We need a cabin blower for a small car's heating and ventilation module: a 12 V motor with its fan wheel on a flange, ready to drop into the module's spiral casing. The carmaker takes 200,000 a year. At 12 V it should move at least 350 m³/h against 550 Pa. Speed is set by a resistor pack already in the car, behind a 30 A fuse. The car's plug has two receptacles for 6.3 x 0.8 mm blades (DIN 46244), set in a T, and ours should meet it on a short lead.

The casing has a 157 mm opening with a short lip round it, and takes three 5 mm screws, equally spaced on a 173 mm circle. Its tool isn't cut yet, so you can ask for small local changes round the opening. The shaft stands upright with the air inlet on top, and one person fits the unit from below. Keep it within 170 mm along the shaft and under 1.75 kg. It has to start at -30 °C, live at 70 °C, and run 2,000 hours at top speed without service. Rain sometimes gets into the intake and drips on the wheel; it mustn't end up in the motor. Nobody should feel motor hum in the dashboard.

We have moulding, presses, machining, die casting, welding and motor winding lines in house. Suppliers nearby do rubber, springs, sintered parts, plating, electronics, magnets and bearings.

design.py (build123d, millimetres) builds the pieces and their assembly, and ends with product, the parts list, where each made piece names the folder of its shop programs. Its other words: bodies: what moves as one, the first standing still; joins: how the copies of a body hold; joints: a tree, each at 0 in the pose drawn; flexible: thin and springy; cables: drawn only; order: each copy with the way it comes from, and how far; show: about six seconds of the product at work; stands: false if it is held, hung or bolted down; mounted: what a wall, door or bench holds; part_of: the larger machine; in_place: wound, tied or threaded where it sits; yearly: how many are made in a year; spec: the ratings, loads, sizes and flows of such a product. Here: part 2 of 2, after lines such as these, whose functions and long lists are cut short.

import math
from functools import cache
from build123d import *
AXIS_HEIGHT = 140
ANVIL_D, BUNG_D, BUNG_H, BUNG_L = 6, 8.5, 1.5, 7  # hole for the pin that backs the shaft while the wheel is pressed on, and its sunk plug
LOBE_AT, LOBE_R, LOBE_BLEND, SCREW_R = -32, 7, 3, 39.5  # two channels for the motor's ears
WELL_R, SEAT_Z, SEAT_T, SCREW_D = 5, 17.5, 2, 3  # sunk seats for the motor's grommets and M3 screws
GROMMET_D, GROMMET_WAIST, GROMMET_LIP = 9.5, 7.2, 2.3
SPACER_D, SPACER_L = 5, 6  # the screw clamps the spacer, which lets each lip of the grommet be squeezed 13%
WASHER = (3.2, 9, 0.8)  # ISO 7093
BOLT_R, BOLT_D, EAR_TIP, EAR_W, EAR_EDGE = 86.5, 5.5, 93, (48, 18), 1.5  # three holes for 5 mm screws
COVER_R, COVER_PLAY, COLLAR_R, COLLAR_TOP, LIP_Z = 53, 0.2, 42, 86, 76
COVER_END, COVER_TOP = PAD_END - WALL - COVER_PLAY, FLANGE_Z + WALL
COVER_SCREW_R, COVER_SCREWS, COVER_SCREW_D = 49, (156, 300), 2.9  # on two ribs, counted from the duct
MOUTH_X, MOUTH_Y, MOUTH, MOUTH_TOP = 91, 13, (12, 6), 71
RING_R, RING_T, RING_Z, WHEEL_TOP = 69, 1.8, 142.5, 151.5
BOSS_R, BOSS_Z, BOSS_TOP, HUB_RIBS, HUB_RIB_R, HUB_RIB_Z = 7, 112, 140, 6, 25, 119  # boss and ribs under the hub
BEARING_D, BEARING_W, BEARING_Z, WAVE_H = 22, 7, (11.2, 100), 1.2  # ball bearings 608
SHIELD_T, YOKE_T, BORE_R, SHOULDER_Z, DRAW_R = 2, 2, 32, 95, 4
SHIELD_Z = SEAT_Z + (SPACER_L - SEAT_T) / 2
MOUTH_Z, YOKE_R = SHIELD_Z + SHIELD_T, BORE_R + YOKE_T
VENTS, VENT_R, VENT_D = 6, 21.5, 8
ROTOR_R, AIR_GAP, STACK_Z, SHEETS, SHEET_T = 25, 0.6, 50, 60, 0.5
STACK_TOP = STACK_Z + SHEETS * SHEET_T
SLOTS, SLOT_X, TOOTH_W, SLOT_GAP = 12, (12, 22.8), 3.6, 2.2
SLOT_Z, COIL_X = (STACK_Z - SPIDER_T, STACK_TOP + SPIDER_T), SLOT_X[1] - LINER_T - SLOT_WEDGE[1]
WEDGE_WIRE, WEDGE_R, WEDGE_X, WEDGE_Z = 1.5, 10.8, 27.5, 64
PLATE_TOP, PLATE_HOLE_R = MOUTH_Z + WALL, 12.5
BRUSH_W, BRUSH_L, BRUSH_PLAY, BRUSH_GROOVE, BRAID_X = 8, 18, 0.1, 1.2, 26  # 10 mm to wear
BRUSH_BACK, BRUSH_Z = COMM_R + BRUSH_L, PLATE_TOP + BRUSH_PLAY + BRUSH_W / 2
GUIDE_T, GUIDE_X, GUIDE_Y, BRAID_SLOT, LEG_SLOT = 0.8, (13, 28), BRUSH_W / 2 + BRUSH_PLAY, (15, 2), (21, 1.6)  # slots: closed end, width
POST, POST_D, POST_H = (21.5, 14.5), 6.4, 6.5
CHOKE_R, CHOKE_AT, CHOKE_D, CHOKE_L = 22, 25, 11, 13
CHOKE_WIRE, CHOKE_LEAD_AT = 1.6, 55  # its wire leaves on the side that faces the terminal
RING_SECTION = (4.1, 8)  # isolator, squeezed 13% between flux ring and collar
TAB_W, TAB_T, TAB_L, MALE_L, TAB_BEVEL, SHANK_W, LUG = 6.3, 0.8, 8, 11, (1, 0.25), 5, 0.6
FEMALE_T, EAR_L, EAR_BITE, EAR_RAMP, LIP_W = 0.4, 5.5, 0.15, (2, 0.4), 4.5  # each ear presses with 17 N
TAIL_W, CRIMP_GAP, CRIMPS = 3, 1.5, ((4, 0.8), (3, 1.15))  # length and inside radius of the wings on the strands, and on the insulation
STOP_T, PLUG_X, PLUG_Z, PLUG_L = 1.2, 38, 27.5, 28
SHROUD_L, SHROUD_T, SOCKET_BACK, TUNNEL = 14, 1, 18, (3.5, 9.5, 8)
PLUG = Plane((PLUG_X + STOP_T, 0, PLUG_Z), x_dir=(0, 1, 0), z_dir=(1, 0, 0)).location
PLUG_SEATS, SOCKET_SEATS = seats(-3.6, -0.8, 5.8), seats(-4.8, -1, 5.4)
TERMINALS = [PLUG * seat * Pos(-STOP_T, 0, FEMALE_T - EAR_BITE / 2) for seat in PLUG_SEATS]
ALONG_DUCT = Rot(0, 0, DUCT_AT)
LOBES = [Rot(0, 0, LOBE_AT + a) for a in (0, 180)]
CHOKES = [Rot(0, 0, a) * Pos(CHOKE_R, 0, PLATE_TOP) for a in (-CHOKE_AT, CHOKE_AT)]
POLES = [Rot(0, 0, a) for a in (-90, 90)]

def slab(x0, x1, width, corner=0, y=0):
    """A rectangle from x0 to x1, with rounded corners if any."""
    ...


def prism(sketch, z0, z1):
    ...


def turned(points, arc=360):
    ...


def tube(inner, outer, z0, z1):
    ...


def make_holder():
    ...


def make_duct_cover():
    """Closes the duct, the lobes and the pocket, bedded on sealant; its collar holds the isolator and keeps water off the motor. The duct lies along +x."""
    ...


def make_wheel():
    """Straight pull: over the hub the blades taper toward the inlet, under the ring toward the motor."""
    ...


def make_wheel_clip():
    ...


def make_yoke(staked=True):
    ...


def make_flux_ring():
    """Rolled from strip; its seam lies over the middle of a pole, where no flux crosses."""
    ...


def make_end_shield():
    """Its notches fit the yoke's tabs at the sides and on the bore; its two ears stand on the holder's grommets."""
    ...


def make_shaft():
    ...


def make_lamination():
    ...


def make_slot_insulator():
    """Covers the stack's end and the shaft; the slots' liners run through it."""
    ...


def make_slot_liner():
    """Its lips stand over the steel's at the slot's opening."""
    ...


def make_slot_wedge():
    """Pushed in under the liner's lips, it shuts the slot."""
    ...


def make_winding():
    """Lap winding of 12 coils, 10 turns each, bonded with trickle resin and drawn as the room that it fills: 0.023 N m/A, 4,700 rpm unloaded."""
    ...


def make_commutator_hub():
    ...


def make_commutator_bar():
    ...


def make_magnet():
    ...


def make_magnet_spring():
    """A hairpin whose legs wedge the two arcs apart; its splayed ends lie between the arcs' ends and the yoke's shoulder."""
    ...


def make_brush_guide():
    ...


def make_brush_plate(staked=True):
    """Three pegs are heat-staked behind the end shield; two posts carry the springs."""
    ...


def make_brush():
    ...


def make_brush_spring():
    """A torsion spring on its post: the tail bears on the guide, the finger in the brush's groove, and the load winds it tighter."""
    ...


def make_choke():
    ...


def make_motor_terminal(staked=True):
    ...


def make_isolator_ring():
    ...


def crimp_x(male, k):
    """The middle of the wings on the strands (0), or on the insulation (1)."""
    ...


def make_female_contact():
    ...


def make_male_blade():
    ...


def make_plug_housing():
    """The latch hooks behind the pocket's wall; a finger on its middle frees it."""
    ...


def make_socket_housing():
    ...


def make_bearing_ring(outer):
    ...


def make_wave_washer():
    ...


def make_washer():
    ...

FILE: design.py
def make_grommet():
    """Drawn with its lips as moulded."""
    bore, waist, rim, half = SPACER_D / 2, GROMMET_WAIST / 2, GROMMET_D / 2, SEAT_T / 2
    side = [(waist, half), (rim, half), (rim, half + GROMMET_LIP, 1), (bore, half + GROMMET_LIP)]
    with BuildPart() as grommet:
        add(turned([*side, *[(r, -z, *corner) for r, z, *corner in side[::-1]]]))
    return grommet.part


def make_spacer():
    with BuildPart() as spacer:
        add(tube(WASHER[0] / 2, SPACER_D / 2, 0, SPACER_L))
    return spacer.part

def make_hole_plug():
    shank = ANVIL_D / 2 - 0.05
    with BuildPart() as plug:
        add(turned([(0, 0), (shank - 1, 0), (shank - 1, -BUNG_L), (shank - 0.5, -BUNG_L), (shank + 0.3, -3.1), (shank, -0.4), (shank, 0),
                    (BUNG_D / 2, 0), (BUNG_D / 2, BUNG_H, 0.3), (0, BUNG_H)]))
        with PolarLocations(0, 2, angular_range=180):
            add(prism(slab(-ANVIL_D, ANVIL_D, 1.2), -BUNG_L, -0.8), mode=Mode.SUBTRACT)
    return plug.part


def make_pan_screw(d, length, head_d, head_h, point):
    with BuildPart() as screw:
        add(turned([(0, -length), (d / 2 - point / 2, -length), (d / 2, point - length), (d / 2, 0), (head_d / 2, 0), (head_d / 2, head_h, head_h / 2), (0, head_h)]))
        with PolarLocations(0, 2, angular_range=180):
            add(prism(slab(-d / 2, d / 2, d / 5), head_h / 3, head_h), mode=Mode.SUBTRACT)
    return screw.part


AXLE = Pos(0, 0, AXIS_HEIGHT) * Rot(0, 90, 0)
SOCKET = Pos(21.5, -21, 12) * Rot(-103, 3, 0) * Rot(0, 0, 26)
IN_SLOT = Plane((COIL_X, 0, SLOT_Z[0]), (0, 0, 1), (1, 0, 0)).location
FLIP = Rot(180, 0, 0)

if __name__ == "__main__":
    lamination, insulator, bar, magnet, wedge = make_lamination(), make_slot_insulator(), make_commutator_bar(), make_magnet(), make_magnet_spring()
    guide, brush, spring, choke, terminal = make_brush_guide(), make_brush(), make_brush_spring(), make_choke(), make_motor_terminal()
    female, male, inner_ring, outer_ring = make_female_contact(), make_male_blade(), make_bearing_ring(False), make_bearing_ring(True)
    liner, slot_wedge, grommet, spacer = make_slot_liner(), make_slot_wedge(), make_grommet(), make_spacer()
    washer, motor_screw, cover_screw = make_washer(), make_pan_screw(SCREW_D, 10, 5.6, 2.4, 0.4), make_pan_screw(COVER_SCREW_D, 9.5, 5.5, 2.4, 2.3)

    assembly = Compound(children=[
        AXLE * make_holder(),  # Holder-1
        AXLE * Pos(0, 0, BUNG_H) * FLIP * make_hole_plug(),  # Hole plug-1
        AXLE * ALONG_DUCT * make_duct_cover(),  # Duct cover-1
        *[AXLE * ALONG_DUCT * Rot(0, 0, a) * Pos(COVER_SCREW_R, 0, COVER_TOP) * cover_screw for a in COVER_SCREWS],  # Cover screw
        AXLE * make_wheel(),  # Wheel-1
        AXLE * Pos(0, 0, BOSS_TOP) * make_wheel_clip(),  # Wheel clip-1
        AXLE * make_yoke(),  # Yoke-1
        AXLE * POLES[1] * make_flux_ring(),  # Flux ring-1
        AXLE * make_end_shield(),  # End shield-1
        *[AXLE * lobe * Pos(SCREW_R, 0, SEAT_Z - SEAT_T / 2) * grommet for lobe in LOBES],  # Grommet
        *[AXLE * lobe * Pos(SCREW_R, 0, SHIELD_Z - SPACER_L) * spacer for lobe in LOBES],  # Spacer
        *[AXLE * lobe * Pos(SCREW_R, 0, SHIELD_Z - SPACER_L) * FLIP * washer for lobe in LOBES],  # Washer
        *[AXLE * lobe * Pos(SCREW_R, 0, SHIELD_Z - SPACER_L - WASHER[2]) * FLIP * motor_screw for lobe in LOBES],  # Motor screw
        AXLE * Pos(0, 0, LIP_Z - RING_SECTION[1] / 2) * make_isolator_ring(),  # Isolator ring-1
        *[AXLE * pole * magnet for pole in POLES],  # Magnet
        *[AXLE * Rot(0, 0, a) * Pos(WEDGE_X, 0, WEDGE_Z) * wedge for a in (0, 180)],  # Magnet spring
        AXLE * make_shaft(),  # Shaft-1
        *[AXLE * Pos(0, 0, STACK_Z + k * SHEET_T) * lamination for k in range(SHEETS)],  # Lamination
        *[AXLE * place * insulator for place in (Pos(0, 0, STACK_Z) * FLIP, Pos(0, 0, STACK_TOP))],  # Slot insulator
        *[AXLE * Rot(0, 0, 360 / SLOTS * k) * liner for k in range(SLOTS)],  # Slot liner
        *[AXLE * Rot(0, 0, 360 / SLOTS * k) * IN_SLOT * slot_wedge for k in range(SLOTS)],  # Slot wedge
        AXLE * make_winding(),  # Winding-1
        AXLE * make_commutator_hub(),  # Commutator hub-1
        *[AXLE * Rot(0, 0, 360 / SLOTS * k) * bar for k in range(SLOTS)],  # Commutator bar
        *[AXLE * Pos(0, 0, z) * inner_ring for z in BEARING_Z],  # Bearing inner ring
        *[AXLE * Pos(0, 0, z) * outer_ring for z in BEARING_Z],  # Bearing outer ring
        AXLE * Pos(0, 0, BEARING_Z[0] - WAVE_H) * make_wave_washer(),  # Wave washer-1
        AXLE * make_brush_plate(),  # Brush plate-1
        *[AXLE * pole * Pos(0, 0, BRUSH_Z + BRUSH_W / 2 + BRUSH_PLAY + GUIDE_T) * FLIP * guide for pole in POLES],  # Brush guide
        *[AXLE * pole * Pos(0, 0, BRUSH_Z) * brush for pole in POLES],  # Brush
        *[AXLE * pole * Pos(*POST, PLATE_TOP) * spring for pole in POLES],  # Brush spring
        *[AXLE * place * choke for place in CHOKES],  # Choke
        *[AXLE * place * terminal for place in TERMINALS],  # Motor terminal
        AXLE * PLUG * make_plug_housing(),  # Plug housing-1
        *[AXLE * PLUG * seat * female for seat in PLUG_SEATS],  # Female contact
        SOCKET * make_socket_housing(),  # Socket housing-1
        *[SOCKET * seat * male for seat in SOCKET_SEATS],  # Male blade
    ])


def copies(name, count):
    return [f"{name}-{k + 1}" for k in range(count)]


def made(name, material, finish, **more):
    return {name: {"folder": name.lower().replace(" ", "_"), "material": material, "finish": finish, **more}}


def on_frame(place, point, way):
    """A point of a cable and its direction there, both given in the coordinates of place."""
    at = (place * Pos(*point)).position
    return ["frame", list(at), list((place * Pos(*point) * Pos(*way)).position - at)]


def put(names, way, travel):
    return {"put": names if isinstance(names, list) else [names], "from": list(way), "travel": travel}


def way_of(place, way):
    return on_frame(place, (0, 0, 0), way)[2]


def lead(colour, plug_seat, bends, socket_seat):
    plug, socket, low, high = AXLE * PLUG * plug_seat, SOCKET * socket_seat, FEMALE_T + CRIMPS[1][1], TAB_T + CRIMPS[1][1]
    return {"d": 2.5, "finish": colour, "through": [
        on_frame(plug, (crimp_x(False, 0), 0, low), (1, 0, 0)), on_frame(plug, (PLUG_L, 0, low), (1, 0, 0)),
        *[["frame", at, way] for at, way in bends],
        on_frame(socket, (SOCKET_BACK + 1, 0, high), (-1, 0, 0)), on_frame(socket, (crimp_x(True, 0), 0, high), (-1, 0, 0))]}


FRONT, REAR, BELOW = (1, 0, 0), (-1, 0, 0), (0, 0, -1)
LAMINATIONS, BARS = copies("Lamination", SHEETS), copies("Commutator bar", SLOTS)
LINERS, SLOT_WEDGES = copies("Slot liner", SLOTS), copies("Slot wedge", SLOTS)
COMMUTATOR = "hook commutator, 12 bars, 23 x 10 x 15"  # sold with stock on its track, and drawn as skimmed
product = {
    "name": "Car cabin blower, 12 V",
    "yearly": 200000,
    "part_of": "car heating and ventilation module",
    "stands": False,
    "mounted": ["Holder-1"],
    "pieces": {
        **made("Holder", "PP", "#26262a plastic"),
        **made("Duct cover", "PP", "#26262a plastic"),
        **made("Wheel", "PP", "#e6e8dc plastic"),
        **made("Wheel clip", "spring steel", "blackened steel", flexible=True),
        **made("Yoke", "galvanised steel DX51D", "zinc steel", set=True),
        **made("Flux ring", "galvanised steel DX51D", "zinc steel"),
        **made("End shield", "galvanised steel DX51D", "zinc steel", threads=[
            {"male": False, "d": SCREW_D, "pitch": 0.5, "from": list((lobe * Pos(SCREW_R, 0, SHIELD_Z)).position),
             "to": list((lobe * Pos(SCREW_R, 0, MOUTH_Z)).position)} for lobe in LOBES]),
        **made("Isolator ring", "rubber EPDM", "black rubber"),
        **made("Magnet spring", "spring steel", "steel", flexible=True),
        **made("Shaft", "steel C45", "steel"),
        **made("Lamination", "electrical steel M400-50A", "steel"),
        **made("Slot insulator", "PA6-GF30", "#d8cfb4 plastic"),
        **made("Slot wedge", "PET", "#e8e0c8 plastic"),
        **made("Brush plate", "PA6-GF30", "#4a3a2c plastic", set=True),
        **made("Brush guide", "brass C260", "brass", set=True),
        **made("Brush spring", "stainless spring steel 301", "stainless steel", flexible=True),
        **made("Motor terminal", "brass C260", "tin", set=True),
        **made("Plug housing", "PA6", "#ebe6de plastic"),
        **made("Female contact", "brass C260", "tin", flexible=True),  # spring-hard strip
        **made("Socket housing", "PA6", "#e4dec8 plastic"),
        **made("Male blade", "brass C260", "brass"),
        "Magnet": {"bought": "ferrite arc magnet 64 x 51.2 x 40, 135 degrees, grade Y28H-2, HcJ 390 kA/m, 0.65 mWb at 20 C", "material": "ferrite", "finish": "dark grey paint", "grams": 85},
        "Winding": {"bought": "enamelled copper wire 1.0 mm, 21 m, class 200", "material": "copper", "finish": "copper", "grams": 148},
        "Slot liner": {"bought": "creased slot liner, class F laminate DMD, 0.25 thick, 33 long", "material": "polyester laminate", "finish": "#e8e0c8 plastic", "grams": 0.3, "flexible": True},
        "Commutator hub": {"bought": COMMUTATOR, "material": "bakelite", "finish": "#4a2a1c plastic", "grams": 5},
        "Commutator bar": {"bought": COMMUTATOR, "material": "copper", "finish": "copper", "grams": 1.4},
        "Brush": {"bought": "copper-graphite brush 8 x 8 x 18 with braid, 25 A", "material": "copper graphite", "finish": "#4b3a34 paint", "grams": 4},
        "Choke": {"bought": "rod-core choke 2 uH 25 A, 11 x 13, wire 1.6", "material": "copper on ferrite", "finish": "copper", "grams": 7},
        "Bearing inner ring": {"bought": "BEARING 608"},
        "Bearing outer ring": {"bought": "BEARING 608"},
        "Wave washer": {"bought": "wave spring washer for bearing 608, 21.6 x 17.8 x 0.3, 30 N", "material": "spring steel", "finish": "bright steel",
                        "grams": 0.3, "flexible": True},
        "Motor screw": {"bought": "ISO7045 M3x10"},
        "Washer": {"bought": "large or penny washer ISO7093 M3, 9 x 0.8, zinc steel", "material": "mild steel", "finish": "zinc steel", "grams": 0.35},
        "Spacer": {"bought": "steel spacer 5 x 3.2 x 6, zinc plated", "material": "mild steel", "finish": "zinc steel", "grams": 0.55},
        "Grommet": {"bought": "anti-vibration grommet 9.5 x 5 x 6.6, for a 7.2 hole in a 2 mm panel, 50 Shore A", "material": "rubber EPDM", "finish": "black rubber", "grams": 0.3},
        "Cover screw": {"bought": "TAPPING 2.9x9.5"},
        "Hole plug": {"bought": "hole plug 6 mm, flat head 8.5, panel 0.8 to 2.5", "material": "pa66", "finish": "#26262a plastic", "grams": 0.2, "flexible": True},
    },
    "bodies": {"frame": ["Holder-1"],
               "rotor": ["Shaft-1", *LAMINATIONS, *copies("Slot insulator", 2), *LINERS, *SLOT_WEDGES, "Winding-1", "Commutator hub-1", *BARS,
                         *copies("Bearing inner ring", 2), "Wheel-1", "Wheel clip-1"]},
    "joins": [  # the laminations lock into each other in the die and are pressed on as one stack; each is listed with the shaft
        *[["Shaft-1", c, "press"] for c in (*LAMINATIONS, *copies("Slot insulator", 2), "Commutator hub-1", *copies("Bearing inner ring", 2), "Wheel-1")],
        ["Wheel clip-1", "Shaft-1", "clamp"],
        *[["Winding-1", c, "tie"] for c in copies("Slot insulator", 2)],
        *[["Winding-1", c, "glue"] for c in (*LINERS, *SLOT_WEDGES)],  # trickle resin
        *[["Winding-1", c, "weld"] for c in BARS],
        *[["Yoke-1", c, "glue"] for c in (*copies("Magnet", 2), "Bearing outer ring-2")],
        ["Flux ring-1", "Yoke-1", "weld"],  # two spots beside the seam
        ["Isolator ring-1", "Flux ring-1", "press"],
        *[[c, "End shield-1", "stake"] for c in ("Yoke-1", "Brush plate-1")],
        *[["Brush plate-1", c, "stake"] for name in ("Brush guide", "Motor terminal") for c in copies(name, 2)],
        *[["Brush plate-1", c, "glue"] for c in copies("Choke", 2)],
        *[["End shield-1", c, "glue"] for c in copies("Motor screw", 2)],  # thread lock
        *[[c, "Holder-1", "snap"] for c in ("Duct cover-1", "Plug housing-1", "Hole plug-1", *copies("Grommet", 2))],
        *[[c, "Plug housing-1", "snap"] for c in copies("Female contact", 2)],
        *[[c, "Socket housing-1", "snap"] for c in copies("Male blade", 2)],
        *[[f"Female contact-{k}", f"Motor terminal-{k}", "clamp"] for k in (1, 2)],
    ],
    "joints": [{"name": "spin", "type": "hinge", "on": "frame", "moves": "rotor", "at": [STACK_Z, 0, AXIS_HEIGHT], "axis": [-1, 0, 0]}],
    "cables": [  # leads of 2 mm2, crimped at both ends; switch, speed resistor and fuse are in the car
        lead("#b5202c plastic", PLUG_SEATS[0], [([26.5, -3, 51], [-0.25, 0, -1]), ([19.5, 3, 22], [-0.05, 0.1, -1])], SOCKET_SEATS[1]),
        lead("black plastic", PLUG_SEATS[1], [([25, 4, 49], [0, 0, -1]), ([27.5, 6, 19], [0, 0, -1])], SOCKET_SEATS[0]),
        # each choke's own wire, welded to a terminal, and the brush's braid, welded to the choke
        *[{"d": CHOKE_WIRE, "finish": "copper", "through": [on_frame(AXLE * t, (-9.3, 0, TAB_T / 2), (-1, 0, 0)),
                                                            on_frame(AXLE * c * Rot(0, 0, way * CHOKE_LEAD_AT), (CHOKE_D / 2, 0, 4.5), (-1, 0, 0))]}
          for t, c, way in zip(TERMINALS, CHOKES, (1, -1))],
        *[{"d": 1.6, "finish": "copper", "through": [on_frame(AXLE * c, (0, way * CHOKE_D / 2, CHOKE_L - 1), (0, way, 0)),
                                                     on_frame(AXLE * pole, (BRAID_X, 0, BRUSH_Z + BRUSH_W / 2), (0, 0, -1))]}
          for c, pole, way in zip(CHOKES, POLES, (-1, 1))],
    ],
    "order": [  # the wound armature's commutator is skimmed true to the journals; armature and wheel are balanced, whose cuts and clips are left off
        {"group": "stack", "steps": [{"put": LAMINATIONS[:1]}, *[put(c, FRONT, 5) for c in LAMINATIONS[1:]]]},
        {"group": "armature", "steps": [
            {"put": ["Shaft-1"]}, put("@stack", FRONT, 100), put("Slot insulator-1", REAR, 50), put("Slot insulator-2", FRONT, 70), put(LINERS, FRONT, 40),
            put(["Commutator hub-1", *BARS], REAR, 40), {"put": ["Winding-1"], "in_place": "wound"}, put(SLOT_WEDGES, FRONT, 50),
            put(["Bearing inner ring-1", "Bearing outer ring-1"], REAR, 20), put(["Bearing inner ring-2", "Bearing outer ring-2"], FRONT, 50)]},
        {"group": "brush gear", "steps": [
            {"put": ["Brush plate-1"]}, put(copies("Motor terminal", 2), BELOW, 15), put(copies("Choke", 2), FRONT, 15), put(copies("Brush guide", 2), FRONT, 15)]},
        {"group": "field", "steps": [
            {"put": ["Yoke-1"]}, put("Flux ring-1", FRONT, 70), put(copies("Magnet", 2), REAR, 70), put(copies("Magnet spring", 2), REAR, 80)]},
        {"group": "motor", "steps": [  # brushes and springs go in once the commutator stands between the guides
            {"put": ["End shield-1"]}, put("@brush gear", FRONT, 15), put("Wave washer-1", FRONT, 30), put("@armature", FRONT, 30),
            *[put(c, way_of(AXLE * pole, (1, 0, 0)), 25) for c, pole in zip(copies("Brush", 2), POLES)],
            *[{"put": [c], "path": [[POST_H + 1, 0, 0], way_of(AXLE * pole, (25, 0, 0))]} for c, pole in zip(copies("Brush spring", 2), POLES)],
            put("@field", FRONT, 130)]},
        {"group": "plug", "steps": [{"put": ["Plug housing-1"]}, put(copies("Female contact", 2), BELOW, 30)]},
        {"group": "socket", "steps": [{"put": ["Socket housing-1"]}, put(copies("Male blade", 2), way_of(SOCKET, (0, 0, 1)), 30)]},
        {"put": ["Holder-1"]}, put(copies("Grommet", 2), REAR, 15), put(copies("Spacer", 2), REAR, 15),
        put("@motor", FRONT, 75), put(copies("Washer", 2), REAR, 25), put(copies("Motor screw", 2), REAR, 25),
        put("Isolator ring-1", FRONT, 80), put("Duct cover-1", FRONT, 90), put(copies("Cover screw", 2), FRONT, 80),
        put("Wheel-1", FRONT, 75), put("Wheel clip-1", FRONT, 15), put("Hole plug-1", REAR, 12), put("@plug", BELOW, 15), put("@socket", (0, -1, 0), 40),
    ],
    "show": [{"move": {"spin": 90}, "seconds": 1.5}, {"move": {"spin": 1440}, "seconds": 4.5, "steady": True}],
    "spec": {"volts": 12, "watts": 210, "grams": 1450, "size": [WHEEL_TOP, None, None], "mates": [["Holder-1", f"PCD {2 * BOLT_R:g}"]],
             "flows": [{"of": "air", "bar": 0.006, "bore": 5, "in": on_frame(AXLE * ALONG_DUCT, (MOUTH_X, MOUTH_Y, COVER_TOP), FRONT)[1],
                        "out": on_frame(AXLE, (VENT_R, 0, SHOULDER_Z + 1), FRONT)[1]}],
             "loads": [{"joint": "spin", "newton_metres": 0.4}]},
}
